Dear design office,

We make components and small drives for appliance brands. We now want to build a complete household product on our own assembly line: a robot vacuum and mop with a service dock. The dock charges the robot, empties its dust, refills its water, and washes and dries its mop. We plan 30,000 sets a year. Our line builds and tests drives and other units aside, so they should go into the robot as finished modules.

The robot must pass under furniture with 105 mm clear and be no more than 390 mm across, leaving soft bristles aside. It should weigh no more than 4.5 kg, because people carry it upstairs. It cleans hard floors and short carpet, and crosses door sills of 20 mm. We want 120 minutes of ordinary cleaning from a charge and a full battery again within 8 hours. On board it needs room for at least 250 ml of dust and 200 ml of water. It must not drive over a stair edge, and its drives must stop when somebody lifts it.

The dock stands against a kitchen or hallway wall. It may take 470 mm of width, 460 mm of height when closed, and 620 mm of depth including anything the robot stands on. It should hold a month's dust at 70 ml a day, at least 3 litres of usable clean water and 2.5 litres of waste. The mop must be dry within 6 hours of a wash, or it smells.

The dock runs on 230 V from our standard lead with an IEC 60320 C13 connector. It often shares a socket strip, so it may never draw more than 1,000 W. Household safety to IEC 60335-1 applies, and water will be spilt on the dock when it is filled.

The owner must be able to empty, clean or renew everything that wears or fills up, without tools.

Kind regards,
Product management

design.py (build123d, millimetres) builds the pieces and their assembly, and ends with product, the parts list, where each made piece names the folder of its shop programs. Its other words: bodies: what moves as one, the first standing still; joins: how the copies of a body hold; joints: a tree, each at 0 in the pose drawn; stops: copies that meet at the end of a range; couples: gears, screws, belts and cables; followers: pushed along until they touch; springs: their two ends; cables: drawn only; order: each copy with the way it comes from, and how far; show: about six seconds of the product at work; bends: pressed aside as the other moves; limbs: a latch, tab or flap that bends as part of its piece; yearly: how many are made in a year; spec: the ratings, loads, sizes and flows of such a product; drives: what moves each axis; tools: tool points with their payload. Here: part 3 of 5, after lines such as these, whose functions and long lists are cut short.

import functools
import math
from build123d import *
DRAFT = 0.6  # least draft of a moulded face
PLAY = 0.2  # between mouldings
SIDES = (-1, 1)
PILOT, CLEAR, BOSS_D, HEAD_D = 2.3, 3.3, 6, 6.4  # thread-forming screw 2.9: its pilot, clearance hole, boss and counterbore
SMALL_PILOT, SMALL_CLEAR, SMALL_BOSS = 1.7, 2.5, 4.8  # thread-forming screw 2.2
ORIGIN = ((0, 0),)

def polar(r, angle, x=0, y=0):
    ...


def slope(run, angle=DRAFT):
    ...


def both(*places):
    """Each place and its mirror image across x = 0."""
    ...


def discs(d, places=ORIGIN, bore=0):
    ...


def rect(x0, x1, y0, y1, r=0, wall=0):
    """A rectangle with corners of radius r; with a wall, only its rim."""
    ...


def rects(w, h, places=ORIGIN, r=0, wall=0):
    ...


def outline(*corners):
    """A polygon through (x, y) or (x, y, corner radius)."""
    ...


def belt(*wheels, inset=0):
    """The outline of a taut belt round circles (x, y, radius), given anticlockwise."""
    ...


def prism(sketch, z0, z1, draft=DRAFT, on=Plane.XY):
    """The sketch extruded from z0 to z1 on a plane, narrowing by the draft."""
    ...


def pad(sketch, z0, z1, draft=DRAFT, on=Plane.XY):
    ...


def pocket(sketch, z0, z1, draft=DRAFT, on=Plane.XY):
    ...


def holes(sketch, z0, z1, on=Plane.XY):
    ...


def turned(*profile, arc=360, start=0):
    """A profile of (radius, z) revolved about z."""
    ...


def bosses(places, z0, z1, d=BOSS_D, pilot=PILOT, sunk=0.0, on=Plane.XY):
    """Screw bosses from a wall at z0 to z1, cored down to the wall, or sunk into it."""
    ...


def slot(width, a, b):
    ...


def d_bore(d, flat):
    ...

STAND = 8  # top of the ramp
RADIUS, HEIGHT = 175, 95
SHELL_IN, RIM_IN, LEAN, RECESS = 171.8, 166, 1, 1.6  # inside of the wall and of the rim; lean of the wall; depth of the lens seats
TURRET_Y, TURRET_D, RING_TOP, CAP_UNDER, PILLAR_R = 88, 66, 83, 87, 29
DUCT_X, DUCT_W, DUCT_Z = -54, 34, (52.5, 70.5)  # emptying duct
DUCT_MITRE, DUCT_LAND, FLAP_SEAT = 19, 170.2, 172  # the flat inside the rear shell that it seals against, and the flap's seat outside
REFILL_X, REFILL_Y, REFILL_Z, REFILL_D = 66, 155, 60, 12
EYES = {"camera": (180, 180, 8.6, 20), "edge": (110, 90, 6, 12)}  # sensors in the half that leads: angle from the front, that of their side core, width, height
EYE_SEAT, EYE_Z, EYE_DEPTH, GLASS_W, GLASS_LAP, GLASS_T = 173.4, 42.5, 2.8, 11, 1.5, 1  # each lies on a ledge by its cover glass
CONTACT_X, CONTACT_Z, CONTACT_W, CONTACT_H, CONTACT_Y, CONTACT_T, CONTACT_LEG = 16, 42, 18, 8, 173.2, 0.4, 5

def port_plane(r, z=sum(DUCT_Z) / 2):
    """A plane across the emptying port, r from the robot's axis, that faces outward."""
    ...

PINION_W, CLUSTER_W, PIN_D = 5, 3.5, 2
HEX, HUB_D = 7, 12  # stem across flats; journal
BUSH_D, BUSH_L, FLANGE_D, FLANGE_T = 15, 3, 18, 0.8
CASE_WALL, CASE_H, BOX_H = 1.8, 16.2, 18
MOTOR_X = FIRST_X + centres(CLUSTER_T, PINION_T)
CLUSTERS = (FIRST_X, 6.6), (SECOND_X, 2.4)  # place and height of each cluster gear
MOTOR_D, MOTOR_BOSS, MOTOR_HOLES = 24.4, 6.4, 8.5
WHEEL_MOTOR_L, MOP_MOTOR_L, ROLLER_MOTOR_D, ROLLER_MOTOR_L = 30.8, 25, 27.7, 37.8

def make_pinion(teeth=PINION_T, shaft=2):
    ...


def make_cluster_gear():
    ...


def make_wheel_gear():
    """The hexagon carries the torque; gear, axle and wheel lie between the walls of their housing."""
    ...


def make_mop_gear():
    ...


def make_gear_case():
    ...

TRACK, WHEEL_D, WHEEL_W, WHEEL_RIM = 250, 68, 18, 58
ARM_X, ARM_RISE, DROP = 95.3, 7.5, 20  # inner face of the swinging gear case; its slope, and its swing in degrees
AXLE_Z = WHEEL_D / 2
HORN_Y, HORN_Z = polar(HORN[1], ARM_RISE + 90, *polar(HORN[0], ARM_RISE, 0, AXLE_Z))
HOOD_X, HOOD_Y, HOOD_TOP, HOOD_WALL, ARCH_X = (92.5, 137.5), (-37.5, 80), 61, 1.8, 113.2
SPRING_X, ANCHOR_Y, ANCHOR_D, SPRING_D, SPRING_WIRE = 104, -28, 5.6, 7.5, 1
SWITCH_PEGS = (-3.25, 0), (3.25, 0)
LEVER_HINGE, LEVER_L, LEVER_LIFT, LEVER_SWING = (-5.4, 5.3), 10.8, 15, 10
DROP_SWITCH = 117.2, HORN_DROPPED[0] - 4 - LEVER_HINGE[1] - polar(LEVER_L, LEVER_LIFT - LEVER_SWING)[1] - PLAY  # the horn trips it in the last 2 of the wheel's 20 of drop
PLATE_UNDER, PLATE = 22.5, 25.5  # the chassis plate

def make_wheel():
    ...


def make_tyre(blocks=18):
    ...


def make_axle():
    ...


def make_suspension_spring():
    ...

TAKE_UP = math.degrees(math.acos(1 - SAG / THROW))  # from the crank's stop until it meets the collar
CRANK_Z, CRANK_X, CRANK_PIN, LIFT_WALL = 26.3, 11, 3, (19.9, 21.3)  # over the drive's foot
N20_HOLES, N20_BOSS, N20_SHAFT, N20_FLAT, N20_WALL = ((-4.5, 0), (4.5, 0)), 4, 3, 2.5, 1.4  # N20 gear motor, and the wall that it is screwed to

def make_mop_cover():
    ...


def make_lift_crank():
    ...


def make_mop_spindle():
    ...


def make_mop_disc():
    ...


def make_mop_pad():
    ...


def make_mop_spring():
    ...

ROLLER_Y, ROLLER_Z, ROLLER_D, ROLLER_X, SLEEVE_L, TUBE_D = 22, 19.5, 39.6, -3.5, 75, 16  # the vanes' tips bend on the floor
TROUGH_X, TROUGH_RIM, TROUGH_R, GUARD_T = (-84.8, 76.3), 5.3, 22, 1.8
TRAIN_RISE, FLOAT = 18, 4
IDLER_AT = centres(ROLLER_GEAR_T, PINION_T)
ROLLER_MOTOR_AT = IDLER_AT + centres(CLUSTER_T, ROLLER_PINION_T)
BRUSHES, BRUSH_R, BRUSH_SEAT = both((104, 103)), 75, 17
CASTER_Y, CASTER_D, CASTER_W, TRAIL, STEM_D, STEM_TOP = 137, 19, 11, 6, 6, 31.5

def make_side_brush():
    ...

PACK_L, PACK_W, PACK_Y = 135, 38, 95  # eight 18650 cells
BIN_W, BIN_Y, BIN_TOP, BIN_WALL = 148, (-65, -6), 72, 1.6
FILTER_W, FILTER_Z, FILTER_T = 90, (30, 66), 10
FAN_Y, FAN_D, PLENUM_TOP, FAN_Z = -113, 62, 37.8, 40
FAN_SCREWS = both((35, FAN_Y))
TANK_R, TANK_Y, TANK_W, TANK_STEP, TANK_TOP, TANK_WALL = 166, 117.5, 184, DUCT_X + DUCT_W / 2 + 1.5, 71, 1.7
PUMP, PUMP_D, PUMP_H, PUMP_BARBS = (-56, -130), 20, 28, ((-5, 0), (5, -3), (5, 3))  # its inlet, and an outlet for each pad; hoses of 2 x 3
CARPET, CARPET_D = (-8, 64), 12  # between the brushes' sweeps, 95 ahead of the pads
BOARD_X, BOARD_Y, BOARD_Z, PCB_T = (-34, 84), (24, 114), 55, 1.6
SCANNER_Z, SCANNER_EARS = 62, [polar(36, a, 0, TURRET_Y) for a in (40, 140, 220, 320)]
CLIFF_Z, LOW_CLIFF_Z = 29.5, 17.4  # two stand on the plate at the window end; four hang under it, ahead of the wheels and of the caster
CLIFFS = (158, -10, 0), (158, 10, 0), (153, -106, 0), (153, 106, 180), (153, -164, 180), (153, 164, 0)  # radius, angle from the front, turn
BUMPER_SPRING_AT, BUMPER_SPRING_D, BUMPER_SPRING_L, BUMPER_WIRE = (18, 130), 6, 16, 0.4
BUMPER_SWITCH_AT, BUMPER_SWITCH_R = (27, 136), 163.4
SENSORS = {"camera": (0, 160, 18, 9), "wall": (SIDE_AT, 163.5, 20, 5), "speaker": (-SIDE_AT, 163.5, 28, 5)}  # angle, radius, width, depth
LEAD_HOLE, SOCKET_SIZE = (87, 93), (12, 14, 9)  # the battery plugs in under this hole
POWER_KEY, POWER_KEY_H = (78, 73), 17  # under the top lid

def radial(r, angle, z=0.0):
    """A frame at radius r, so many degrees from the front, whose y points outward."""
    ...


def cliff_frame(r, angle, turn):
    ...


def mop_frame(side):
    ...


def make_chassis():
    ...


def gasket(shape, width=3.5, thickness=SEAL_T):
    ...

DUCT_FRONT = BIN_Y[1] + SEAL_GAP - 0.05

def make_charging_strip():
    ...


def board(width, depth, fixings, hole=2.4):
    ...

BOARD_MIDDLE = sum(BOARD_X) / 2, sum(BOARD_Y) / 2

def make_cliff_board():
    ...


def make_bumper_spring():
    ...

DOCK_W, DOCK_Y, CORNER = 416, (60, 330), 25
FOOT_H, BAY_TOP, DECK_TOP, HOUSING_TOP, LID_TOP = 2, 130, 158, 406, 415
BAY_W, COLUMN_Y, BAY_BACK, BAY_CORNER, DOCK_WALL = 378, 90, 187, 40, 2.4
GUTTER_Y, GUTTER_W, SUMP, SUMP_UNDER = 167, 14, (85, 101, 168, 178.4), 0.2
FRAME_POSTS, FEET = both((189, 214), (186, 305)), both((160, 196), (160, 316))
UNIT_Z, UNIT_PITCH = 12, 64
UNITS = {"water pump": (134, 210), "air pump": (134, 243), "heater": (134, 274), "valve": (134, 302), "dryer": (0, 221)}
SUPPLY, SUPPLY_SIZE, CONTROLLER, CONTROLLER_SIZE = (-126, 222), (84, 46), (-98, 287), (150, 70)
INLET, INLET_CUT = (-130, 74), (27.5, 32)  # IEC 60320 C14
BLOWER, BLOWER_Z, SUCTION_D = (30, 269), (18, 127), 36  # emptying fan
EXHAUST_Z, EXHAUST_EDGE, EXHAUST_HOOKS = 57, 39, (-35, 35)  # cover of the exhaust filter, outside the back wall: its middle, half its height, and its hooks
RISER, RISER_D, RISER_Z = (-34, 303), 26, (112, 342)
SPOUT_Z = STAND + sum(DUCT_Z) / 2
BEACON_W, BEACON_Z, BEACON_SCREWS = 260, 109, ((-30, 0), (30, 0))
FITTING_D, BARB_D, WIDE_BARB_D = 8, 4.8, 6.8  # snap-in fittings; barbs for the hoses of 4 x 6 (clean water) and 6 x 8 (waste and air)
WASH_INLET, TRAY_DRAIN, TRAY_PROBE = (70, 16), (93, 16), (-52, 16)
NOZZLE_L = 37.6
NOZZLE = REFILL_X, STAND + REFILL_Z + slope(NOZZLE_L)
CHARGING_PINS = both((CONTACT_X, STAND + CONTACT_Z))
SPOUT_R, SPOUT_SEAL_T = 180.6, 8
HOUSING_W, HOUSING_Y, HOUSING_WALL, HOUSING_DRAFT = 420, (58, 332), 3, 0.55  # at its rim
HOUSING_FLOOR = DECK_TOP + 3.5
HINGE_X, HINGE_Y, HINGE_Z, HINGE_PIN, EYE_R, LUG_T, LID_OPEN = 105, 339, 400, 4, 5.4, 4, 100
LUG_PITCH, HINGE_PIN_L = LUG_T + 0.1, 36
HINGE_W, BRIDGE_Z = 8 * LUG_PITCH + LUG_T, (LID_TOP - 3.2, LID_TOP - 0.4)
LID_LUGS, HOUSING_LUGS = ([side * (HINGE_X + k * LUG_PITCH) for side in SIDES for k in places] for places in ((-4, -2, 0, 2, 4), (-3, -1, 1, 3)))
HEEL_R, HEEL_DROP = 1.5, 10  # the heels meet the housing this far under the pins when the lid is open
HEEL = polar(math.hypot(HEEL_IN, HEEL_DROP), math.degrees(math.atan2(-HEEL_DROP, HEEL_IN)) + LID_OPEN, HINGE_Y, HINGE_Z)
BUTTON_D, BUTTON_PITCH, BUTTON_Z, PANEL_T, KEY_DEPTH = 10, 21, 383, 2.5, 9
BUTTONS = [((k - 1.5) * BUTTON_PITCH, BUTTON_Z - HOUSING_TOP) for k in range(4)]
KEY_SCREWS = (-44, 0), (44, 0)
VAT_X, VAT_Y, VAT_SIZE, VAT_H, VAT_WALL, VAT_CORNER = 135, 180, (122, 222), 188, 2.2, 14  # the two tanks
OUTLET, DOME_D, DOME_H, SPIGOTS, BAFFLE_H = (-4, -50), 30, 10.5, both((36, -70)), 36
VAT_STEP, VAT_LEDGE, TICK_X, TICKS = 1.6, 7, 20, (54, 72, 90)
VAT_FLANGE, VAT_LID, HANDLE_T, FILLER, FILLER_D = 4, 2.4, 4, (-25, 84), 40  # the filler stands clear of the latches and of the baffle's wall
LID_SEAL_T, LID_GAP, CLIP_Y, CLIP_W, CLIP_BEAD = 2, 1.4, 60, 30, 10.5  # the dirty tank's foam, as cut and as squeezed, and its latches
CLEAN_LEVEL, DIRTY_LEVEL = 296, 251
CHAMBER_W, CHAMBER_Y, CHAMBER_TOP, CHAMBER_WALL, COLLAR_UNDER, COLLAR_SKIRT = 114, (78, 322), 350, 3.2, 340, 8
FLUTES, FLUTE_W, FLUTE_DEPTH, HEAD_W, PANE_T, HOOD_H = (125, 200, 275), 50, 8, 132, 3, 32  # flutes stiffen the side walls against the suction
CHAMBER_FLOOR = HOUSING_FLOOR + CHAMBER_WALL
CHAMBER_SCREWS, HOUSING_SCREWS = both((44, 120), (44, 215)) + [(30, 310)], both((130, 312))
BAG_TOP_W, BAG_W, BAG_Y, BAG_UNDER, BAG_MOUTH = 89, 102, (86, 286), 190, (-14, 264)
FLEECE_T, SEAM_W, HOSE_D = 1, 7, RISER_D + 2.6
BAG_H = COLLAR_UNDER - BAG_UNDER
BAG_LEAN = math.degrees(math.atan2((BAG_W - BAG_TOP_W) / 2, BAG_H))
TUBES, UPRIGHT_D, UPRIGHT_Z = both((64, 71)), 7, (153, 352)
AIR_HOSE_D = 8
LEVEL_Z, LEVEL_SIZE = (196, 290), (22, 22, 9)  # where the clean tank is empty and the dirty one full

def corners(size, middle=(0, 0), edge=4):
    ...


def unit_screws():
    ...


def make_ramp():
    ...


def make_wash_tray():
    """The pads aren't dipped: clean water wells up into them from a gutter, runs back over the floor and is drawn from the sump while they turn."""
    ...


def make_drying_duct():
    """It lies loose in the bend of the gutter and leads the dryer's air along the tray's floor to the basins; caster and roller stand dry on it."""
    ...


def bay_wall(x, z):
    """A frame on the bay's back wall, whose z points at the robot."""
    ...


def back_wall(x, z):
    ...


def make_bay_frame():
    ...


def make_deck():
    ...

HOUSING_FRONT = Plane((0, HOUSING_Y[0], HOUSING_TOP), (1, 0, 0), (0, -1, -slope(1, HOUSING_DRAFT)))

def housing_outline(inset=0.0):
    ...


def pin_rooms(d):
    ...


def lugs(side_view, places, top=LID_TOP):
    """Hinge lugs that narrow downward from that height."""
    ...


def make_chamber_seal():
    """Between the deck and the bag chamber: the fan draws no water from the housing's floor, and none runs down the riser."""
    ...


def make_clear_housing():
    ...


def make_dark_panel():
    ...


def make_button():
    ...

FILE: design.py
def make_button_board():
    return board(100, 20, KEY_SCREWS)


def make_dock_lid():
    knuckle = belt((HINGE_Y, HINGE_Z, EYE_R), (*HEEL, HEEL_R), (HINGE_Y, BRIDGE_Z[1] - 2.5, 2.5), (HINGE_Y - EYE_R + 1, BRIDGE_Z[1] - 1.5, 1.5))
    rib_depth = prism(outline((60, LID_TOP), (60, HOUSING_TOP + 0.5), (130, HOUSING_TOP + 0.5), (300, HINGE_Z - 2), (326.4, HINGE_Z - 2), (326.4, LID_TOP)), -DOCK_W, DOCK_W, 0, Plane.YZ)
    with BuildPart() as lid:
        pad(housing_outline(-1), HOUSING_TOP, LID_TOP, 3)
        fillet(lid.edges().group_by(Axis.Z)[-1], 4.5)
        inside = prism(housing_outline(1.6), HOUSING_TOP, LID_TOP - 2.5, 3)
        add(inside.fillet(2, inside.edges().group_by(Axis.Z)[-1]), mode=Mode.SUBTRACT)
        pad(rects(1.8, 271.4, both((40, 195))), LID_TOP - 2, HOUSING_TOP + 0.5)
        pad(rects(390, 1.5, [(0, 150), (0, 240)]), LID_TOP - 2.5, HOUSING_TOP + 1.5)
        add([prism(rect(x - 0.8, x + 0.8, 62, 326), LID_TOP - 2, HINGE_Z - 3) & rib_depth for x in LID_LUGS])  # each knuckle runs on as a rib
        add(lugs(knuckle, LID_LUGS) + lugs(rect(318, HINGE_Y, HOUSING_TOP, BRIDGE_Z[1]), LID_LUGS))
        pad(rects(HINGE_W - 1, 12, both((HINGE_X, HINGE_Y - 6))), *BRIDGE_Z, 0)  # carries the top on over the knuckles
        add([room for room, _ in pin_rooms(HINGE_PIN - 0.08)], mode=Mode.SUBTRACT)
    return lid.part


def vat_outline(inset=0.0, wall=0):
    return rects(VAT_SIZE[0] - 2 * inset, VAT_SIZE[1] - 2 * inset, r=VAT_CORNER - inset, wall=wall)


def make_dirty_tank():
    with BuildPart() as tank:
        pad(vat_outline(), VAT_H, 0)
        pad(vat_outline(-VAT_STEP), VAT_H, VAT_H - VAT_LEDGE - VAT_WALL)
        pad(vat_outline(-VAT_FLANGE), VAT_H, VAT_H - VAT_WALL, 0)
        pocket(vat_outline(VAT_WALL - VAT_STEP), VAT_H, VAT_H - VAT_LEDGE)
        pocket(vat_outline(VAT_WALL), VAT_H, VAT_WALL)
    return tank.part


def make_clean_tank():
    with BuildPart() as tank:
        add(make_dirty_tank())
        pad(discs(DOME_D, [OUTLET]), VAT_WALL, DOME_H + VAT_WALL, 2)  # the valve's stem stays inside this dome, and the tank stands flat
        pocket(discs(DOME_D - 2 * VAT_WALL, [OUTLET]), 0, DOME_H, 2)
        holes(discs(10.05, [OUTLET]), 0, DOME_H + VAT_WALL)
        for z in TICKS:
            holes(rects(14, 0.8, [(TICK_X, z)]), VAT_SIZE[1] / 2 - slope(VAT_H - z) - 0.15, VAT_H, Plane.XZ)
    return tank.part


def make_tank_lid():
    """Welded on the clean tank; on the dirty one, four latches hold it on its seal, and it comes right off for cleaning. The hoses slip over its two spigots."""
    with BuildPart() as lid:
        pad(vat_outline(-VAT_FLANGE), 0, VAT_LID, 0)
        pad(vat_outline(VAT_WALL - VAT_STEP + PLAY, 1.4), 0, -4)
        pad(rects(7, CLIP_W + 4, both(*((VAT_SIZE[0] / 2 + VAT_FLANGE - CLIP_BEAD + 3.5, side * CLIP_Y) for side in SIDES))), VAT_LID, VAT_LID + 0.7, 5)  # the latches snap over these
        pad(rects(1.4, 20, both((VAT_SIZE[0] / 2 + VAT_FLANGE - HANDLE_T - 1, 0))), VAT_LID, VAT_LID + 1.5)  # locate the handle
        pad(rects(1.4, 2 * (CLIP_Y - CLIP_W / 2 - 1), both((VAT_SIZE[0] / 2 + VAT_FLANGE - HANDLE_T - 4, 0))), VAT_LID, VAT_LID + 10)  # carry the handle's pull to the latches
        pad(discs(7.4, SPIGOTS), VAT_LID, 10)
        pocket(discs(4.8, SPIGOTS), 0, 10)
        pad(discs(FILLER_D + 4, [FILLER]), 0, -4)
        holes(discs(FILLER_D, [FILLER]), -4, VAT_LID)
    return lid.part


def make_tank_seal():
    return gasket(lambda grow: vat_outline(0.2 - grow), VAT_FLANGE, LID_SEAL_T)


def make_tank_latch():
    """A finger lifts its tip to let go. x runs outward from the flange's edge, and y up from the tank's rim."""
    under, top = -VAT_WALL, LID_GAP + VAT_LID
    section = outline((-2.2, under - 2), (2.1, under - 2, 1.5), (2.1, top + 2.5, 1.5), (-CLIP_BEAD - 3.5, top + 2.5), (-CLIP_BEAD - 3.5, top + 1.1), (-CLIP_BEAD - 1, top), (-CLIP_BEAD - 0.05, top),
                      (-CLIP_BEAD, top + 0.8), (-3.4, top + 0.8), (-2.2, top), (0.1, top), (0.1, under), (-1.6, under), (-2.2, under - 0.6))
    with BuildPart() as latch:
        for side in SIDES:
            pad(section, 0, side * CLIP_W / 2)
    return latch.part


def make_tank_plug():
    r, top = FILLER_D / 2 + 0.3, VAT_LID + 2
    with BuildPart() as plug:
        add(turned((0, -5), (r - 1.2, -5), (r, -3), (r, VAT_LID), (r + 4, VAT_LID), (r + 4, top), (r - 2, top), (r - 2.6, -3), (0, -3)))
        pad(rects(2 * r - 4, 2.4), -3, top, 2)  # grip
    return plug.part


def handle_body(inset=0.0, high=32):
    foot, shoulder = VAT_SIZE[0] / 2 + VAT_FLANGE - inset, VAT_SIZE[0] / 2 - 1 - inset
    arch = outline((foot, 0), (shoulder, high - inset, 11 - inset), (-shoulder, high - inset, 11 - inset), (-foot, 0))
    return prism(arch, -20, 20, 0, Plane.XZ) & prism(rects(3 * foot, 26 + inset), 0, high + 1, 2)


def make_tank_handle():
    with BuildPart() as handle:
        add(handle_body())
        add(handle_body(HANDLE_T), mode=Mode.SUBTRACT)
    return handle.part


def make_splash_baffle():
    """A basket that lies on the dirty tank's ledge, and is lifted out by the wall that parts the inflow from the air that is drawn off."""
    with BuildPart() as baffle:
        pad(vat_outline(VAT_WALL - VAT_STEP + 0.4), 0, 1.6, 0)
        pad(vat_outline(7), 0, -BAFFLE_H, 1)
        pocket(vat_outline(8.6) - rects(1.2, VAT_SIZE[1]), 1.6, 1.6 - BAFFLE_H, 1)
        pad(rects(1.2, VAT_SIZE[1] - 8), 1.6, VAT_LEDGE + 0.6)
        holes(rects(3, 150, both((14, -10), (28, -10), (42, -10)), 1), -BAFFLE_H, 2 - BAFFLE_H)
        pad(rects(40, 1.5, both(*((22.5, side * (VAT_SIZE[1] / 2 - 10)) for side in SIDES))), -BAFFLE_H, -BAFFLE_H - 7)  # feet
    return baffle.part


def chamber_outline(inset=0.0):
    x, r, mitre = CHAMBER_W / 2 - inset, 5.5 - inset, FLUTE_W / 2 - slope(inset, 22.5)
    flutes = [corner for y in FLUTES for corner in ((x, y - mitre), (x + FLUTE_DEPTH, y - mitre + FLUTE_DEPTH), (x + FLUTE_DEPTH, y + mitre - FLUTE_DEPTH), (x, y + mitre))]
    half = [(x, CHAMBER_Y[0] + inset, r), *flutes, (x, CHAMBER_Y[1] - inset, r)]
    return outline(*half, *((-x, *rest) for x, *rest in half[::-1]))


def head_outline(inset=0.0, back=CHAMBER_Y[1]):
    return rect(inset - HEAD_W / 2, HEAD_W / 2 - inset, CHAMBER_Y[0] + inset, back - inset, 8 - inset)


def chamber_opening():
    return prism(rect(-48, 48, CHAMBER_FLOOR, COLLAR_UNDER + 3), -CHAMBER_Y[0] - 7, 0, 0, Plane.XZ)


def make_bag_chamber():
    floor = CHAMBER_FLOOR
    with BuildPart() as chamber:
        pad(chamber_outline(), CHAMBER_TOP, HOUSING_FLOOR)
        pad(head_outline(), CHAMBER_TOP, COLLAR_UNDER - 3)
        pocket(chamber_outline(CHAMBER_WALL), CHAMBER_TOP, floor)
        pocket(head_outline(CHAMBER_WALL), CHAMBER_TOP, COLLAR_UNDER)  # the bag's collar lies on the ledges between the flutes
        pad(rects(1.5, 150, [(x, 165) for x in (-27, 0, 27)]), floor, floor + 4)  # keep the air's way open under the bag
        holes(rects(3.5, 22, [(BLOWER[0] + 6 * k, BLOWER[1]) for k in range(-2, 3)], 1), HOUSING_FLOOR, floor)
        holes(discs(RISER_D + 0.1, [RISER]), HOUSING_FLOOR, floor)
        pocket(discs(RISER_D + 2.1, [RISER]), HOUSING_FLOOR, HOUSING_FLOOR + 1, 45)
        holes(discs(CLEAR, CHAMBER_SCREWS), HOUSING_FLOOR, floor)
        add(chamber_opening(), mode=Mode.SUBTRACT)
    return chamber.part


def make_motor_filter():
    """Over the fan's inlet, should a bag tear."""
    with BuildPart() as mat:
        pad(rects(40, 40, r=3), 0, 3, 0)
    return mat.part


PANE_SIZE = 103, CHAMBER_TOP - HOUSING_FLOOR - 0.5


def make_chamber_pane():
    with BuildPart() as pane:
        pad(rects(*PANE_SIZE, r=2), 0, PANE_T, 0)
    return pane.part


def make_chamber_hood():
    """The suction draws it down on its seal."""
    seat, top, wall = CHAMBER_TOP + LID_GAP, CHAMBER_TOP + HOOD_H, 2.6
    with BuildPart() as hood:
        pad(head_outline(CHAMBER_WALL + PLAY), seat, top, 1)
        fillet(hood.edges().group_by(Axis.Z)[-1], 3)
        pad(head_outline(), seat, seat + wall, 0)
        pad(head_outline(CHAMBER_WALL + PLAY), seat, CHAMBER_TOP - 4, 1)
        pocket(head_outline(CHAMBER_WALL + wall), CHAMBER_TOP - 4, top - wall, 1)
        pad(rects(HEAD_W - 10, 1.6, [(0, y) for y in range(112, 240, 30)]), top - wall, top - wall - 12)
    return hood.part


def make_hood_seal():
    return gasket(lambda grow: head_outline(CHAMBER_WALL - grow), CHAMBER_WALL, LID_SEAL_T)


def make_bag_collar():
    """The bag laps 8 inside its skirt, and the return bend plugs into its mouth."""
    top, skirt = COLLAR_UNDER + 2.4, COLLAR_UNDER - COLLAR_SKIRT
    with BuildPart() as collar:
        pad(head_outline(CHAMBER_WALL + 0.4, BAG_Y[1] + 5.8), COLLAR_UNDER, top, 0)
        pad(rect(-BAG_TOP_W / 2 - 2, BAG_TOP_W / 2 + 2, BAG_Y[0] - 1.9, BAG_Y[1] + 1.9, 1), COLLAR_UNDER, skirt)
        add(prism(bag_outline(0, 0), -BAG_Y[0] + 0.1, -BAG_Y[1] - 0.1, 0, Plane.XZ).moved(Location((0, 0, COLLAR_UNDER))) & prism(rect(-BAG_W, BAG_W, BAG_Y[0] - 0.1, BAG_Y[1] + 0.1), skirt, COLLAR_UNDER), mode=Mode.SUBTRACT)
        pad(rects(HEAD_W - 20, 1.5, [(0, y) for y in range(112, 240, 30)]), top, top + 7)
        pad(rects(1.5, 64, [(0, 172)]), top, top + 18)  # grip
        pad(discs(HOSE_D + 3.2, [BAG_MOUTH]), COLLAR_UNDER, COLLAR_UNDER - 10)
        pocket(discs(HOSE_D - 0.2, [BAG_MOUTH]), top, COLLAR_UNDER - 10)
    return collar.part


def make_pull_tab():
    with BuildPart() as tab:
        pad(outline((-21, 0), (-21, -31, 3), (-9, -36, 8), (9, -36, 8), (21, -31, 3), (21, 0)), 0, 1.6, 0)
    return tab.part


def bag_outline(inset=0.0, r=2 * FLEECE_T):
    """The filled bag from the front: gathered at the collar, fullest low down."""
    top = BAG_TOP_W / 2 - inset / math.cos(math.radians(BAG_LEAN))
    foot = top + slope(BAG_H - inset, BAG_LEAN)
    return outline((-top, 0), (-foot, inset - BAG_H, r - inset), (foot, inset - BAG_H, r - inset), (top, 0))


BAG_BEND = slope(2 * FLEECE_T, 45 + BAG_LEAN / 2)  # from a lower corner to where its bend ends
BAG_SIDE, SEAM_GAP = BAG_H / math.cos(math.radians(BAG_LEAN)), 0.6


def seam_flap(start, end, mitres):
    """A seam allowance, folded up from a face that lies on z = 0 and runs along x; its outside stands at y = 0."""
    t = FLEECE_T
    bend = discs(4 * t, [(2 * t, 2 * t)], 2 * t) & rect(0, 2 * t, 0, 2 * t)
    flap = outline((start, 2 * t), (end, 2 * t), (end - mitres[1] * SEAM_W, 2 * t + SEAM_W), (start + mitres[0] * SEAM_W, 2 * t + SEAM_W))
    return prism(bend, start, end, 0, Plane.YZ).fuse(prism(flap, 0, -t, 0, Plane.XZ))


def make_dust_bag():
    """Floor and sides, folded from one blank; the two ends are sewn to its flaps."""
    front, middle = BAG_Y[0] + FLEECE_T, Plane.XZ.offset(-sum(BAG_Y) / 2)
    corner = BAG_BEND + SEAM_GAP
    floor = seam_flap(corner - BAG_W / 2, BAG_W / 2 - corner, (1.1, 1.1)).moved(Location((0, front, -BAG_H)))
    side = seam_flap(corner, BAG_SIDE - 1, (1.1, 0)).moved(Pos(BAG_W / 2, front, -BAG_H) * Rot(0, -90 - BAG_LEAN, 0))
    flaps = [floor, side, side.mirror(Plane.YZ)]
    with BuildPart() as bag:
        pad(bag_outline() - bag_outline(FLEECE_T), -front - 2 * FLEECE_T, 3 * FLEECE_T - BAG_Y[1], 0, Plane.XZ)
        add(flaps + [flap.mirror(middle) for flap in flaps])
    return bag.part


def make_bag_end():
    with BuildPart() as end:
        pad(bag_outline(0, 0), 0, FLEECE_T, 0)
    return end.part


def tube(d, wall, length):
    with BuildPart() as pipe:
        pad(discs(d, bore=d - 2 * wall), 0, length, 0)
    return pipe.part


def make_dust_riser():
    return tube(RISER_D, 1.5, RISER_Z[1] - RISER_Z[0])


def make_waste_riser():
    return tube(UPRIGHT_D, 1, UPRIGHT_Z[1] - UPRIGHT_Z[0])


SPOUT_BACK = BAY_BACK + slope(BAY_TOP - SPOUT_Z - 14)


def make_dust_spout():
    """A soft cup round the robot's emptying port."""
    with BuildPart() as spout:
        pad(rects(44, 28, r=5), 0, 34, 1)
        pocket(rects(40.2, 24.2, r=3.2), 34, 2.2, 1)
        pad(discs(RISER_D + 0.1), 0, -15)
        pocket(discs(RISER_D - 4.4), 2.2, -15)
        robot = prism(rects(HEIGHT, HEIGHT), 0, -HEIGHT, 0, port_plane(SPOUT_R))
        add(Plane((DUCT_X, SPOUT_BACK, SPOUT_Z - STAND), (1, 0, 0), (0, -1, 0)).to_local_coords(robot), mode=Mode.SUBTRACT)
    return spout.part


def make_spout_seal():
    return gasket(lambda grow: rects(36 + 2 * grow, 20 + 2 * grow, r=2.5 + grow), 6, SPOUT_SEAL_T)

def make_homing_window():
    with BuildPart() as window:
        pad(rects(BEACON_W, 20, r=3), 0, 2.2, 0)
        bosses(BEACON_SCREWS, 0, -7, SMALL_BOSS, SMALL_PILOT)
    return window.part


def make_beacon_board():
    return board(70, 12, BEACON_SCREWS)


def make_dock_board():
    return board(*CONTROLLER_SIZE, corners(CONTROLLER_SIZE), 3.2)


def make_blower_seal():
    return gasket(lambda grow: discs(SUCTION_D + 2 * grow), 12, 4.5)


def make_blower_cushion():
    with BuildPart() as cushion:
        pad(discs(49, bore=20), 0, 4, 0)
    return cushion.part


def make_exhaust_filter():
    with BuildPart() as mat:
        pad(rects(104, 72, r=3), 0, 3, 0)
    return mat.part


def make_exhaust_cover():
    """It holds the filter on the vent slots from outside; the owner pulls both off by hand."""
    behind = -DOCK_WALL
    hook = (-1.4, 4), (0, 4), (0.05, behind), (0.6, behind - 0.5), (0.6, behind - 0.9), (-0.3, behind - 2.6), (-1.2, behind - 2.6)
    with BuildPart() as cover:
        pad(rects(106, 2 * EXHAUST_EDGE - 0.4, r=2), 3, 5)
        holes(rects(90, 4, [(0, 9 * k - 27) for k in range(7)], 1.5), 3, 5)
        for side in SIDES:
            arm = prism(outline(*((side * (EXHAUST_EDGE + out), z) for out, z in hook)), -50, 50, 0, Plane.YZ)
            add([arm & prism(rects(8, 100, [(x, 0)]), 5, -6) for x in EXHAUST_HOOKS])
    return cover.part


# ---- Bought parts, to their outer sizes

def screw(d, length, pointed=True):
    head, high, tip = 1.9 * d if pointed else min(2 * d, 5.6), 0.82 * d, (0.1 * d, 0.8 * d) if pointed else (0.38 * d, 0.12 * d)
    with BuildPart() as fastener:
        add(turned((0, -length), (tip[0], -length), (d / 2, tip[1] - length), (d / 2, 0), (head / 2, 0), (head / 2, 0.55 * high), (0.32 * head, high), (0, high)))
        for size in ((d, 0.2 * d), (0.2 * d, d)):
            holes(rects(*size), 0.4 * high, high)
    return fastener.part


def rod(d, length, bore=0):
    with BuildPart() as pin:
        pad(discs(d, bore=bore), 0, length, 0)
        if not bore:
            chamfer(pin.edges().filter_by(GeomType.CIRCLE), 0.2)
    return pin.part


def bush(bore, d, length, flange, flange_t):
    with BuildPart() as bearing:
        add(turned((bore / 2, 0), (flange / 2, 0), (flange / 2, flange_t), (d / 2, flange_t), (d / 2, length - 0.3), (d / 2 - 0.3, length), (bore / 2, length)))
    return bearing.part


def motor(d, length, boss, shaft, screws, thread, encoder=False):
    with BuildPart() as can:
        add(turned((0, 1.7), (boss / 2, 1.7), (boss / 2, 0), (d / 2, 0, 0.9), (d / 2, 3 - length), (d / 2 - 0.5, 3 - length), (d / 2 - 0.5, -length), (3.2, -length), (3.2, -length - 1.5), (0, -length - 1.5)))
        holes(discs(shaft + 0.04), -3, 2)
        holes(discs(thread, [(0, side * screws) for side in SIDES]), -4, 0)
        pad(rects(0.5, 2.6, both((d / 3, 0))), -length, -length - 2.5, 0)
        if encoder:
            pad(discs(d - 2), -length - 1.5, -length - 2.7, 0)
            pad(discs(11), -length - 2.7, -length - 5, 0)
    return can.part


def motor_shaft(d, length):
    with BuildPart() as shaft:
        add(turned((0, -2.9), (d / 2, -2.9), (d / 2, length - 0.2), (d / 2 - 0.2, length), (0, length)))
    return shaft.part


def make_gear_motor(encoder=False):
    with BuildPart() as body:
        pad(rects(12, 10), 0, -9, 0)
        pad(discs(12) & rects(12, 10), -9, -24, 0)
        pad(discs(N20_BOSS), 0, 0.8, 0)
        pad(rects(0.4, 1.8, both((4, 0))), -24, -25.5 if encoder else -27, 0)
        if encoder:
            pad(rects(12, 10), -24, -25, 0)
            pad(discs(6), -25, -26.8, 0)
        holes(discs(N20_SHAFT + 0.06), -2, 1)
        holes(discs(1.6, N20_HOLES), -2, 0)
    return body.part


def make_gear_motor_shaft():
    with BuildPart() as shaft:
        pad(discs(N20_SHAFT), -1.9, 1, 0)
        pad(d_bore(N20_SHAFT, N20_FLAT), 1, 10, 0)
    return shaft.part


def make_switch():
    with BuildPart() as case:
        pad(rect(-6.4, 6.4, -1.5, 5), 0, 5.8, 0)
        pad(rects(0.5, 3.5, [(x, -3.25) for x in (-5.08, 0, 5.08)]), 2.3, 3.5, 0)
        holes(discs(2, SWITCH_PEGS), 0, 5.8)
        pad(discs(2, [LEVER_HINGE]) - rect(LEVER_HINGE[0] + 0.7, 0, 5, 9), 0, 5.8, 0)
        holes(discs(1.3, [LEVER_HINGE]), 1.2, 4.6)
        holes(rect(LEVER_HINGE[0], 0, 4.9, 9), 1.2, 4.6)
    return case.part


def make_switch_lever():
    with BuildPart() as lever:
        pad(discs(1.2), 1.3, 4.5, 0)
        pad(rect(0, LEVER_L, -0.15, 0.15), 1.3, 4.5, 0)
    return lever.part


def make_battery():
    with BuildPart() as pack:
        pad(rect(-PACK_W / 2, PACK_W / 2, 0, PACK_W, 9), -PACK_L / 2, PACK_L / 2, 0, Plane.YZ)
    return pack.part


def make_fan():
    r = FAN_D / 2
    with BuildPart() as fan:
        add(turned((14, 0), (r, 0), (r, 16, 3), (15, 16), (15, 29), (0, 29), (0, 14.5), (r - 2, 14.5), (r - 2, 1.5), (14, 1.5)))
        pad(rect(0, 42, -r, -r + 17), 0, 15, 0)
        holes(rect(0, 43, -r + 1.5, -r + 15.5), 1.5, 13.5)
        holes(discs(FAN_D - 4), 1.5, 14.5)
        pad(rect(-38, 38, -3, 3, 2.5) - discs(FAN_D - 2), 0, 2, 0)
        holes(discs(SMALL_CLEAR, [(x, 0) for x, _ in FAN_SCREWS]), 0, 2)
        holes(discs(3.04), 14, 22)
    return fan.part


def make_impeller():
    with BuildPart() as impeller:
        pad(discs(52), 12, 13.5, 0)
        pad(discs(3), 13.5, 21.9, 0)
        with BuildSketch(Plane.XY.offset(12)):
            with PolarLocations(18, 9):
                Rectangle(16, 1, rotation=40)
        extrude(amount=-9)
    return impeller.part


def make_scanner():
    ears = [(x, y - TURRET_Y) for x, y in SCANNER_EARS]
    with BuildPart() as base:
        pad(belt((0, 0, 26.5), (42, 0, 12)), 0, 7, 0)
        pad(discs(20, [(42, 0)]), 7, 9, 0)  # motor of the belt drive
        for x, y in ears:
            pad(slot(7, (x / 2, y / 2), (x, y)), 0, 2, 0)
        holes(discs(SMALL_BOSS + 1, ears), 2, 10)
        holes(discs(SMALL_CLEAR, ears), 0, 2)
        holes(discs(20.1), 2, 7)
    return base.part


def make_scanner_head():
    top, beam = HEIGHT - 4 - SCANNER_Z, (RING_TOP + CAP_UNDER) / 2 - SCANNER_Z
    with BuildPart() as head:
        add(turned((0, 2), (10, 2), (10, 7.5), (24.5, 7.5), (24.5, top, 2), (0, top)))
        holes(discs(6, both((9, beam))), 19, 30, Plane.XZ)  # laser and receiver
    return head.part


def sensor(name, high, eye=0, eye_z=0):
    _, _, width, depth = SENSORS[name]
    with BuildPart() as module:
        pad(rects(width, depth), 0, high, 0)
        pad(discs(eye, [(0, eye_z)]), 0, -depth / 2 - 3, 0, Plane.XZ)
    return module.part


def leading_sensor(name):
    """Lens and lamp look through one cover glass."""
    _, _, width, height = EYES[name]
    with BuildPart() as module:
        pad(rects(width, height, r=1), 0, -EYE_DEPTH, 0)
        chamfer(module.edges().group_by(Axis.Z)[0], 0.5)
        pad(rects(GLASS_W, height + 2 * GLASS_LAP, r=1), 0, GLASS_T, 0)
        holes(discs(width - 2, [(0, side * height / 4) for side in SIDES]), GLASS_T - 0.2, GLASS_T)
    return module.part


def make_speaker():
    _, _, d, depth = SENSORS["speaker"]
    with BuildPart() as speaker:
        pad(discs(d, [(0, d / 2)]), -depth / 2, 0, 0, Plane.XZ)
        pad(discs(22, [(0, d / 2)]), 0, depth / 2, 0, Plane.XZ)
    return speaker.part


def make_dosing_pump():
    with BuildPart() as pump:
        pad(discs(PUMP_D), 0, PUMP_H, 0)
        pad(discs(2.4, PUMP_BARBS, 1.2), PUMP_H, PUMP_H + 4, 0)
    return pump.part


def make_filter():
    with BuildPart() as element:
        pad(rects(FILTER_W, FILTER_T), 0, FILTER_Z[1] - FILTER_Z[0], 0)
        holes(rects(1.6, 6, [(4 * k, 3) for k in range(-10, 11)]), 3, FILTER_Z[1] - FILTER_Z[0] - 3)
    return element.part


def stepped(*profile):
    with BuildPart() as fitting:
        add(turned(*profile))
    return fitting.part


def foot_plate(pitch=UNIT_PITCH):
    pad(rects(pitch + 8, 12, r=3), 0, 2, 0)
    holes(discs(CLEAR, both((pitch / 2, 0))), 0, 2)


def barbs(d, places, z):
    """Hose barbs, each with its clamp nut."""
    pad(discs(d + 4, places), z - 1, z + 3, 0)
    pad(discs(d, places), z, z + 8, 0)
    holes(discs(d - 1.8, places), z, z + 8)


def dock_pump(d, barb_d):
    with BuildPart() as pump:
        foot_plate()
        pad(discs(d, [(0, d / 2 + 1)]), -27, 4, 0, Plane.YZ)
        pad(rect(-d / 2, d / 2, 1, d + 1, 4), 4, 27, 0, Plane.YZ)
        barbs(barb_d, [(16, side * 7) for side in SIDES], d + 1)
    return pump.part


def dock_unit(length, width, high):
    with BuildPart() as unit:
        foot_plate()
        pad(rects(length, width, r=3), 1, high, 0)
        barbs(BARB_D, [(x * length / 3, 0) for x in (-1, 0, 1)][::1 + (length > 50)], high)
    return unit.part


def make_dryer():
    with BuildPart() as dryer:
        foot_plate(UNIT_PITCH + 6)
        pad(discs(58), 0, 20, 0)
        pad(rect(-26, 26, -30, 0), 0, 20, 0)
        holes(rect(-24, 24, -31, -12), 5, 15)
        holes(discs(34), 8, 20)
    return dryer.part


def make_emptying_fan():
    high = BLOWER_Z[1] - BLOWER_Z[0]
    with BuildPart() as fan:
        add(turned((0, 0), (25, 0), (25, 14), (35, 18), (35, high - 42), (54, high - 38), (54, high, 8), (SUCTION_D / 2, high), (SUCTION_D / 2, high - 20), (0, high - 20)))
    return fan.part


def make_power_supply():
    with BuildPart() as supply:
        add(board(*SUPPLY_SIZE, corners(SUPPLY_SIZE), 3.2))
        pad(rects(24, 22), PCB_T, 22, 0)
        pad(discs(13, both((23, 5))), PCB_T, 22, 0)
        pad(rects(7, 14, both((37, 0))), PCB_T, 11, 0)
    return supply.part


def make_mains_inlet():
    with BuildPart() as inlet:
        pad(rects(31, 36, r=2), 0, 3, 0)
        pad(rects(INLET_CUT[0] - 0.1, INLET_CUT[1] - 0.4, r=1.5), 0, -22, 0)
        pad(rects(0.8, 6.3, [(-7, 3), (7, 3), (0, 9)]), -22, -31, 0)
        pad(rects(INLET_CUT[0] + 0.8, 6), -DOCK_WALL - 0.1, -DOCK_WALL - 2, 0)  # snaps
        holes(rects(24, 16, [(0, 5)], 3), -14, 3)
    return inlet.part


def hose(d, wall, *points, ways=((0, 0, 1), (0, 0, 1))):
    with BuildPart() as pipe:
        with BuildLine() as path:
            Spline(*points, tangents=ways)
        with BuildSketch(Plane(points[0], z_dir=ways[0])):
            Circle(d / 2)
            Circle(d / 2 - wall, mode=Mode.SUBTRACT)
        sweep(path=path.line)
    return pipe.part


def make_air_hose():
    low, high = UPRIGHT_Z
    return hose(AIR_HOSE_D, 1, *((x, 0, z - low) for x, z in ((0, low), (0, 180), (0, 210), (0, 240), (0.5, 265), (6, 292), (7, 318), (0, high))))


def make_dust_hose():
    start = Vector(DUCT_X, SPOUT_BACK + 6, SPOUT_Z)
    way = [start, start + Vector(0, 14, 0), start + Vector(5, 50, 0), Vector(RISER[0] - 5, RISER[1] - 18, SPOUT_Z + 11), Vector(*RISER, RISER_Z[0] - 1), Vector(*RISER, RISER_Z[0] + 12)]
    return hose(HOSE_D, 2, *(tuple(p - start) for p in way), ways=((0, 1, 0), (0, 0, 1)))


def make_return_bend():
    """From the riser, at its origin, into the bag's mouth."""
    span, wall = math.dist(RISER, BAG_MOUTH), discs(HOSE_D, bore=HOSE_D - 4)
    with BuildPart() as bend:
        add(Solid.revolve(wall.face(), 180, Axis((span / 2, 0, 0), (0, 1, 0))))
        pad(discs(HOSE_D, [(0, 0), (span, 0)], HOSE_D - 4), 0, -12, 0)
    return bend.part


def make_hose_clip():
    with BuildPart() as clip:
        pad(discs(HOSE_D + 1, bore=HOSE_D - 0.4), 0, 6, 0)
        pad(rects(1, 6, both((3, HOSE_D / 2 + 3))), 0, 6, 0)
    return clip.part


FLOAT_X, FLOAT_Z, BRANCH_Z = 41, 61.5, 10.5


def make_outlet_valve():
    with BuildPart() as valve:
        add(turned((3, -12), (4, -12), (5, -10.5), (5, 0), (11, 0), (11, 2), (8.5, 3), (8.5, 32.5), (5, 34.5), (6, 39.5), (3, 44.5), (0, 44.5), (0, 10), (3, 10)))
        pad(discs(14, [(0, BRANCH_Z)]), 6, 31, 0, Plane.YZ)
        pad(discs(8, [(0, BRANCH_Z)]), 31, FLOAT_X, 0, Plane.YZ)
        pad(discs(11, [(27, BRANCH_Z)], 5), 0, 11, 0, Plane.XZ)
        pad(discs(12, [(FLOAT_X, BRANCH_Z)]), -6, 8, 0, Plane.XZ)
        pad(discs(4, [(FLOAT_X, 0)]), BRANCH_Z, FLOAT_Z + 16, 0)
        pad(discs(11, [(FLOAT_X, 0)]), FLOAT_Z, FLOAT_Z + 14, 0)
    return valve.part


def make_valve_seat():
    with BuildPart() as seat:
        add(turned((0, -17), (7, -17), (7, 9), (6.6, 9), (5.1, 6.5), (5.1, -14), (0, -14)))
        pad(discs(BARB_D, [(0, -13)], BARB_D - 1.8), -5, -16, 0, Plane.XZ)
    return seat.part


def water(level, round_valve=False):
    with BuildPart() as fill:
        pad(vat_outline(VAT_WALL + 0.05), VAT_H, VAT_WALL)
        holes(rects(2 * VAT_H, 2 * VAT_H), level - HOUSING_FLOOR, 2 * VAT_H)
        if round_valve:
            x, y = OUTLET
            for d, place, top in ((DOME_D + 0.4, 0, 3), (17.4, 0, 34.5), (12.4, 0, 44.5), (11.4, FLOAT_X, FLOAT_Z + 16)):
                holes(discs(d, [(x + place, y)]), 0, DOME_H + VAT_WALL + top + 0.2)
            holes(rect(x, x + FLOAT_X + 6.4, y - 11.4, y + 7.4), 0, DOME_H + VAT_WALL + BRANCH_Z + 7.2)
    return fill.part


def make_key_switch():
    with BuildPart() as body:
        pad(rects(6, 6), 0, 3.5, 0)
        pad(rects(9, 0.7, [(0, side * 2.25) for side in SIDES]), 0, 0.3, 0)
        holes(discs(3.7), 2.2, 3.5)
    return body.part


def snap_in(d):
    """A flange and a shank whose two sprung barbs catch behind the wall."""
    add(turned((0, -6.5), (d / 2 - 0.5, -6.5), (d / 2, -6), (d / 2, 0), (d / 2 + 1.5, 0), (d / 2 + 1.5, 1), (0, 1)))
    behind = -DOCK_WALL - 0.1
    pad(outline((-d / 2 - 0.45, behind), (0.3 - d / 2, behind - 3), (d / 2 - 0.3, behind - 3), (d / 2 + 0.45, behind)), -1, 1, 0, Plane.XZ)


def make_charging_pin(reach):
    with BuildPart() as pin:
        snap_in(6)
        add(turned((0, -8), (1.5, -8), (1.5, 0), (3, 0), (3, 8), (2.2, 8), (2.2, reach - 0.5), (1.7, reach), (0, reach)))
    return pin.part


def make_refill_nozzle():
    with BuildPart() as nozzle:
        snap_in(FITTING_D)
        add(turned((0, -12), (BARB_D / 2, -12), (BARB_D / 2, NOZZLE_L - 3), (1.65, NOZZLE_L), (0, NOZZLE_L)))
        holes(discs(2.4), -12, NOZZLE_L)
    return nozzle.part


def make_refill_valve():
    """Its funnel leads the dock's nozzle onto the seat."""
    r = REFILL_D / 2
    return stepped((r - 1, 0), (r, 0), (r, 11), (r - 0.6, 12), (1.2, 12), (1.2, 5.6))


def block(width, height, thickness):
    with BuildPart() as module:
        pad(rects(width, height, r=1), 0, thickness, 0)
    return module.part


def make_battery_socket():
    with BuildPart() as socket:
        pad(rects(*SOCKET_SIZE[:2]), 0, -SOCKET_SIZE[2], 0)
    return socket.part


def make_carpet_sensor():
    r = CARPET_D / 2
    return stepped((0, -14), (r, -14), (r, 0), (r + 1, 0), (r + 1, 2), (0, 2))


def tray_elbow(barb_d, reach, leg):
    bore = barb_d - 1.8
    with BuildPart() as elbow:
        snap_in(FITTING_D)
        add(turned((0, -12), (barb_d / 2, -12), (barb_d / 2, 0), (4.5, 0), (4.5, reach + 4), (0, reach + 4)))
        pad(discs(bore + 2, [(0, reach)]), 0, leg, 0, Plane.XZ)
        holes(discs(bore), -12, reach + bore / 2)
        holes(discs(bore - 0.2, [(0, reach)]), 0, leg, Plane.XZ)
    return elbow.part


def make_tray_elbow():
    return tray_elbow(BARB_D, bay_wall(*WASH_INLET).origin.Y - GUTTER_Y, WASH_INLET[1] - STAND - 0.5)


def make_drain_elbow():
    """It ends in the sump, below the tray's floor."""
    return tray_elbow(WIDE_BARB_D, bay_wall(*TRAY_DRAIN).origin.Y - sum(SUMP[2:]) / 2, TRAY_DRAIN[1] - SUMP_UNDER - 2.8)


def make_tray_probe():
    """Its long electrodes tell that the tray has drained; the short one stops the water 2.5 under the rim."""
    with BuildPart() as probe:
        snap_in(FITTING_D)
        pad(discs(9), 0, 16, 0)
        for x, z in ((-3, 4), (0, 5.5), (3, 4)):
            pad(discs(1.2, [(x, 13)]), 0, TRAY_PROBE[1] - z, 0, Plane.XZ)
    return probe.part


def make_riser_elbow():
    with BuildPart() as elbow:
        add(turned((0, -9), (5.2, -9), (5.2, 4.8), (UPRIGHT_D / 2, 4.8), (UPRIGHT_D / 2, 0), (2.5, 0), (2.5, -7), (0, -7)))
        pad(discs(WIDE_BARB_D, [(0, -4)]), -3, -15, 0, Plane.XZ)
        holes(discs(4.8, [(0, -4)]), 0, -15, Plane.XZ)
    return elbow.part


def make_float_valve():
    return stepped((8, -38), (9.5, -38), (9.5, -2), (5, 0), (2.3, 0), (2.3, 6), (1.6, 6), (1.6, -2), (8, -4))


# ---- Where the pieces stand

ROBOT, OVER = Pos(0, 0, STAND), Rot(180, 0, 0)
UP, DOWN, LEFT, RIGHT, FRONT, BACK = (0, 0, 1), (0, 0, -1), (-1, 0, 0), (1, 0, 0), (0, -1, 0), (0, 1, 0)


def located(origin, x, z):
    return Plane(origin, x, z).location


def at(base, places, z=0.0, turn=Pos()):
    return [base * Pos(x, y, z) * turn for x, y in places]


def each(bases, places, z=0.0, turn=Pos()):
    return [place for base in bases for place in at(base, places, z, turn)]


def upright(y, z=0.0, lean=0.0):
    """Sketches in x and z stand here, on a wall through (y, z) that leans to the front."""
    return Pos(0, y, z) * Rot(lean, 0, 0) * Pos(0, 0, -z) * Plane.XZ.location


def on_bay_wall(x, z):
    return bay_wall(x, z).location


ARMS = [ROBOT * located((side * ARM_X, 0, AXLE_Z), (0, *polar(1, ARM_RISE)), (side, 0, 0)) for side in SIDES]
MOPS = [ROBOT * mop_frame(side) for side in SIDES]
BOXES = ARMS + MOPS
MOTORS = each(BOXES, [(MOTOR_X, 0)], BOX_H, OVER)
WHEELS = each(ARMS, ORIGIN, TRACK / 2 - ARM_X)
DISCS = each(MOPS, ORIGIN, -PLATE)
LIFTS = [mop * located((LIFT_WALL[1], 0, CRANK_Z), FRONT, (-1, 0, -slope(1))) for mop in MOPS]
CRANKS = [lift * Rot(0, 0, TAKE_UP) for lift in LIFTS]
DUCT = ROBOT * located((DUCT_X, DUCT_FRONT, sum(DUCT_Z) / 2), LEFT, BACK)
BRUSH_MOTORS = [ROBOT * Pos(*place, BRUSH_SEAT) * Rot(0, 0, turn) * OVER for place, turn in zip(BRUSHES, (180, 0))]
TRAIN = ROBOT * located((TROUGH_X[1], ROLLER_Y, ROLLER_Z), BACK, RIGHT)
GEARS = TRAIN * Rot(0, 0, TRAIN_RISE)
ROLLER = GEARS * Pos(0, 0, ROLLER_X - TROUGH_X[1])
ROLLER_MOTOR = GEARS * Pos(ROLLER_MOTOR_AT, 0, 0)
SPRINGS = [ROBOT * located((side * SPRING_X, ANCHOR_Y + ANCHOR_D / 2, HORN_Z), RIGHT, BACK) for side in SIDES]
BUMPER_SPRINGS = [ROBOT * radial(SHELL_IN - 0.1, side * angle, PLATE + BUMPER_SPRING_D / 2) * Rot(90, 0, 0) for angle in BUMPER_SPRING_AT for side in SIDES]
SWITCHES = [ROBOT * Pos(-DROP_SWITCH[0], DROP_SWITCH[1], HOOD_TOP), ROBOT * Pos(*DROP_SWITCH, HOOD_TOP + 5.8) * Rot(0, 180, 0),
            *(ROBOT * radial(BUMPER_SWITCH_R, side * angle, PLATE) for angle in BUMPER_SWITCH_AT for side in SIDES)]
LEVERS = [switch * Pos(*LEVER_HINGE) * Rot(0, 0, LEVER_LIFT) for switch in SWITCHES]
CLIFF_BOARDS = [ROBOT * cliff_frame(*cliff) * Pos(0, 0, CLIFF_Z if k < 2 else LOW_CLIFF_Z) for k, cliff in enumerate(CLIFFS)]
INLET_FLAP = ROBOT * upright(BIN_Y[1] - BIN_WALL, BIN_TOP, -DRAFT)
TANK_SENSOR = ROBOT * located((TANK_W / 2 - slope(62 - PLATE - TANK_WALL), 127.5, 62), BACK, (1, 0, slope(1)))
POWER = ROBOT * Pos(*POWER_KEY, BOARD_Z + PCB_T)
SENSOR_SEATS = {name: ROBOT * radial(r, angle, PLATE) for name, (angle, r, _, _) in SENSORS.items()}
TURRET, FAN, CASTER = ROBOT * Pos(0, TURRET_Y), ROBOT * Pos(0, FAN_Y, FAN_Z), ROBOT * Pos(0, CASTER_Y)
CASTER_AXLE = CASTER * located((0, -TRAIL, CASTER_D / 2), BACK, RIGHT)
MAIN_BOARD = ROBOT * Pos(*BOARD_MIDDLE, BOARD_Z)
PANEL = HOUSING_FRONT.offset(-HOUSING_WALL).location
KEY_BOARD = PANEL * Pos(0, BUTTONS[0][1], -KEY_DEPTH - PCB_T)
BEACON = bay_wall(0, BEACON_Z).location
VATS = [Pos(side * VAT_X, VAT_Y, HOUSING_FLOOR) for side in SIDES]
VAT_LIDS = [VATS[0] * Pos(0, 0, VAT_H), VATS[1] * Pos(0, 0, VAT_H + LID_GAP)]
LATCHES = [VATS[1] * located((side * (VAT_SIZE[0] / 2 + VAT_FLANGE), y, VAT_H), (side, 0, 0), (0, -side, 0)) for side in SIDES for y in (-CLIP_Y, CLIP_Y)]
LEVELS = [located((side * (CHAMBER_W / 2 + FLUTE_DEPTH - slope(CHAMBER_TOP - z)), FLUTES[-1], z), BACK, (side, 0, -slope(1))) for side, z in zip(SIDES, LEVEL_Z)]
BEND = located((*RISER, RISER_Z[1]), (BAG_MOUTH[0] - RISER[0], BAG_MOUTH[1] - RISER[1], 0), UP)
PIN_REACH = on_bay_wall(0, STAND + CONTACT_Z).position.Y - CONTACT_Y - CONTACT_T - 0.01

if __name__ == "__main__":
    large, short, small = screw(2.9, 9.5), screw(2.9, 6.5), screw(2.2, 6.5)
    motor_screw, spindle_screw, tiny_screw = screw(3, 5, False), screw(3, 8, False), screw(1.6, 3, False)
    gear_case, wheel_gear, mop_gear, cluster_gear, pinion, gear_pin = make_gear_case(), make_wheel_gear(), make_mop_gear(), make_cluster_gear(), make_pinion(), rod(PIN_D, BOX_H)
    bearing, washer, magnet = bush(HUB_D, BUSH_D, BUSH_L, FLANGE_D, FLANGE_T), rod(9, 0.8, 3.2), rod(6, 2)
    wheel_motor, mop_motor = (motor(MOTOR_D, length, MOTOR_BOSS, 2, MOTOR_HOLES, 3, length == WHEEL_MOTOR_L) for length in (WHEEL_MOTOR_L, MOP_MOTOR_L))
    shaft, gear_motor, gear_motor_shaft = motor_shaft(2, 7.2), make_gear_motor(), make_gear_motor_shaft()
    lift_motor, tank_latch, hose_clip = make_gear_motor(encoder=True), make_tank_latch(), make_hose_clip()
    axle, wheel, tyre, suspension_spring = make_axle(), make_wheel(), make_tyre(), make_suspension_spring()
    mop_cover, crank, spindle, disc, mop_pad, mop_spring = make_mop_cover(), make_lift_crank(), make_mop_spindle(), make_mop_disc(), make_mop_pad(), make_mop_spring()
    brush, switch, lever, bumper_spring, cliff_board, strip = make_side_brush(), make_switch(), make_switch_lever(), make_bumper_spring(), make_cliff_board(), make_charging_strip()
    button, key_switch, key_plunger, hinge_pin, tank_lid, tank_handle = make_button(), make_key_switch(), rod(3.5, 2.5), rod(HINGE_PIN, HINGE_PIN_L), make_tank_lid(), make_tank_handle()
    foot, charging_pin = stepped((0, 0), (6, 0), (5.05, -FOOT_H), (0, -FOOT_H)), make_charging_pin(PIN_REACH)
    assembly = Compound(children=[
        Pos() * make_bay_frame(),  # Bay frame-1
        Pos() * make_ramp(),  # Ramp-1
        Pos() * make_wash_tray(),  # Wash tray-1
        Pos() * make_drying_duct(),  # Drying duct-1
        *[place * foot for place in at(Pos(), FEET, FOOT_H)],  # Foot
        Pos(*UNITS["water pump"], UNIT_Z) * dock_pump(24, BARB_D),  # Water pump-1
        Pos(*UNITS["air pump"], UNIT_Z) * dock_pump(27, WIDE_BARB_D),  # Air pump-1
        Pos(*UNITS["heater"], UNIT_Z) * dock_unit(54, 24, 26),  # Water heater-1
        Pos(*UNITS["valve"], UNIT_Z) * dock_unit(48, 18, 24),  # Water valve-1
        Pos(*UNITS["dryer"], UNIT_Z) * make_dryer(),  # Dryer-1
        *[place * large for place in at(Pos(), unit_screws(), UNIT_Z + 2)],  # Unit screw
        Pos(*SUPPLY, UNIT_Z) * make_power_supply(),  # Power supply-1
        Pos(*CONTROLLER, UNIT_Z) * make_dock_board(),  # Dock board-1
        *[place * large for place in at(Pos(), corners(SUPPLY_SIZE, SUPPLY) + corners(CONTROLLER_SIZE, CONTROLLER), UNIT_Z + PCB_T)],  # Dock board screw
        back_wall(*INLET).location * make_mains_inlet(),  # Mains inlet-1
        Pos(*BLOWER, BLOWER_Z[0] - 4) * make_blower_cushion(),  # Blower cushion-1
        Pos(*BLOWER, BLOWER_Z[0]) * make_emptying_fan(),  # Emptying fan-1
        Pos(*BLOWER, BLOWER_Z[1]) * make_blower_seal(),  # Blower seal-1
        back_wall(BLOWER[0], EXHAUST_Z).location * make_exhaust_filter(),  # Exhaust filter-1
        back_wall(BLOWER[0], EXHAUST_Z).location * make_exhaust_cover(),  # Exhaust cover-1
        *[on_bay_wall(x, z) * charging_pin for x, z in CHARGING_PINS],  # Charging pin
        on_bay_wall(*NOZZLE) * make_refill_nozzle(),  # Refill nozzle-1
        on_bay_wall(*WASH_INLET) * make_tray_elbow(),  # Tray elbow-1
        on_bay_wall(*TRAY_DRAIN) * make_drain_elbow(),  # Drain elbow-1
        on_bay_wall(*TRAY_PROBE) * make_tray_probe(),  # Tray probe-1
        located((DUCT_X, SPOUT_BACK, SPOUT_Z), RIGHT, FRONT) * make_dust_spout(),  # Dust spout-1
        Pos(DUCT_X, SPOUT_BACK + 6, SPOUT_Z) * make_dust_hose(),  # Dust hose-1
        *[place * hose_clip for place in (located((DUCT_X, SPOUT_BACK + 13, SPOUT_Z), RIGHT, FRONT), Pos(*RISER, RISER_Z[0] + 5) * Rot(0, 0, 90))],  # Hose clip
        ROBOT * port_plane(SPOUT_R - SPOUT_SEAL_T).location * Pos(-slope(SPOUT_SEAL_T, DUCT_MITRE), 0, 0) * make_spout_seal(),  # Spout seal-1
        BEACON * make_homing_window(),  # Homing window-1
        BEACON * Pos(0, 0, -7 - PCB_T) * make_beacon_board(),  # Beacon board-1
        *[place * small for place in at(BEACON, BEACON_SCREWS, -7 - PCB_T, OVER)],  # Beacon screw
        Pos() * make_deck(),  # Deck-1
        *[place * large for place in at(Pos(), FRAME_POSTS, BAY_TOP + 2.6)],  # Deck screw
        Pos() * make_clear_housing(),  # Clear housing-1
        *[place * large for place in at(Pos(), HOUSING_SCREWS, HOUSING_FLOOR)],  # Housing screw
        VATS[0] * Pos(*OUTLET) * make_valve_seat(),  # Valve seat-1
        Pos(*TUBES[0], UPRIGHT_Z[0]) * make_air_hose(),  # Air hose-1
        Pos(*TUBES[1], UPRIGHT_Z[0]) * make_waste_riser(),  # Waste riser-1
        Pos(*TUBES[1], UPRIGHT_Z[0]) * make_riser_elbow(),  # Riser elbow-1
        PANEL * make_dark_panel(),  # Dark panel-1
        *[place * button for place in at(PANEL, BUTTONS)],  # Button
        KEY_BOARD * make_button_board(),  # Button board-1
        *[place * key_switch for place in at(PANEL, BUTTONS, -KEY_DEPTH)],  # Key switch
        *[place * key_plunger for place in at(PANEL, BUTTONS, 2.5 - KEY_DEPTH)],  # Key plunger
        *[place * small for place in at(KEY_BOARD, KEY_SCREWS, 0, OVER)],  # Key screw
        Pos(0, 0, DECK_TOP) * make_chamber_seal(),  # Chamber seal-1
        Pos() * make_bag_chamber(),  # Bag chamber-1
        Pos(*BLOWER, CHAMBER_FLOOR) * make_motor_filter(),  # Motor filter-1
        *[place * block(*LEVEL_SIZE) for place in LEVELS],  # Level sensor
        *[place * screw(2.9, 13) for place in at(Pos(), CHAMBER_SCREWS, CHAMBER_FLOOR)],  # Chamber screw
        upright(CHAMBER_Y[0], CHAMBER_TOP, DRAFT) * Pos(0, (CHAMBER_TOP + HOUSING_FLOOR) / 2) * make_chamber_pane(),  # Chamber pane-1
        Pos(*RISER, RISER_Z[0]) * make_dust_riser(),  # Dust riser-1
        Pos() * make_bag_collar(),  # Bag collar-1
        upright(BAG_Y[0] - 1.9) * Pos(0, COLLAR_UNDER) * make_pull_tab(),  # Pull tab-1
        Pos(0, 0, COLLAR_UNDER) * make_dust_bag(),  # Dust bag-1
        *[upright(y) * Pos(0, COLLAR_UNDER) * make_bag_end() for y in (BAG_Y[0] + FLEECE_T, BAG_Y[1])],  # Bag end
        BEND * make_return_bend(),  # Return bend-1
        Pos() * make_chamber_hood(),  # Chamber hood-1
        Pos(0, 0, CHAMBER_TOP + LID_GAP - LID_SEAL_T) * make_hood_seal(),  # Hood seal-1
        VATS[0] * make_clean_tank(),  # Clean tank-1
        VATS[1] * make_dirty_tank(),  # Dirty tank-1
        VATS[0] * Pos(*OUTLET, DOME_H + VAT_WALL) * make_outlet_valve(),  # Outlet valve-1

        VATS[0] * water(CLEAN_LEVEL, True),  # Clean water-1
        VATS[1] * water(DIRTY_LEVEL),  # Dirty water-1
        *[place * tank_lid for place in VAT_LIDS],  # Tank lid
        VAT_LIDS[1] * Pos(0, 0, -LID_SEAL_T) * make_tank_seal(),  # Tank seal-1
        *[place * tank_latch for place in LATCHES],  # Tank latch
        *[place * tank_handle for place in each(VAT_LIDS, ORIGIN, VAT_LID)],  # Tank handle
        *[place * make_tank_plug() for place in each(VAT_LIDS, [FILLER])],  # Tank plug
        VATS[1] * Pos(0, 0, VAT_H - VAT_LEDGE) * make_splash_baffle(),  # Splash baffle-1
        VAT_LIDS[1] * Pos(*SPIGOTS[1]) * make_float_valve(),  # Float valve-1
        Pos() * make_dock_lid(),  # Dock lid-1
        *[located((side * (HINGE_X + HINGE_PIN_L / 2), HINGE_Y, HINGE_Z), BACK, (-side, 0, 0)) * hinge_pin for side in SIDES],  # Hinge pin

        ROBOT * make_chassis(),  # Chassis-1
        *[box * gear_case for box in BOXES],  # Gear case
        *[place * bearing for place in each(BOXES, ORIGIN, BUSH_L, OVER)],  # Case bush
        *[place * bearing for place in each(BOXES, ORIGIN, BOX_H - BUSH_L)],  # Cover bush
        *[place * gear_pin for place in each(BOXES, [(x, 0) for x, _ in CLUSTERS])],  # Gear pin
        *[arm * wheel_gear for arm in ARMS],  # Wheel gear
        *[mop * mop_gear for mop in MOPS],  # Mop gear
        *[box * Pos(x, 0, z) * cluster_gear for box, (x, z) in [*((box, cluster) for box in BOXES for cluster in CLUSTERS), (GEARS, (IDLER_AT, 2.2))]],  # Cluster gear
        *[place * pinion for place in each(BOXES, [(MOTOR_X, 0)], 10.8)],  # Pinion
        *[place * wheel_motor for place in MOTORS[:2]],  # Wheel motor
        *[place * shaft for place in MOTORS[:2]],  # Wheel motor shaft
        *[place * mop_motor for place in MOTORS[2:]],  # Mop motor
        *[place * shaft for place in MOTORS[2:]],  # Mop motor shaft
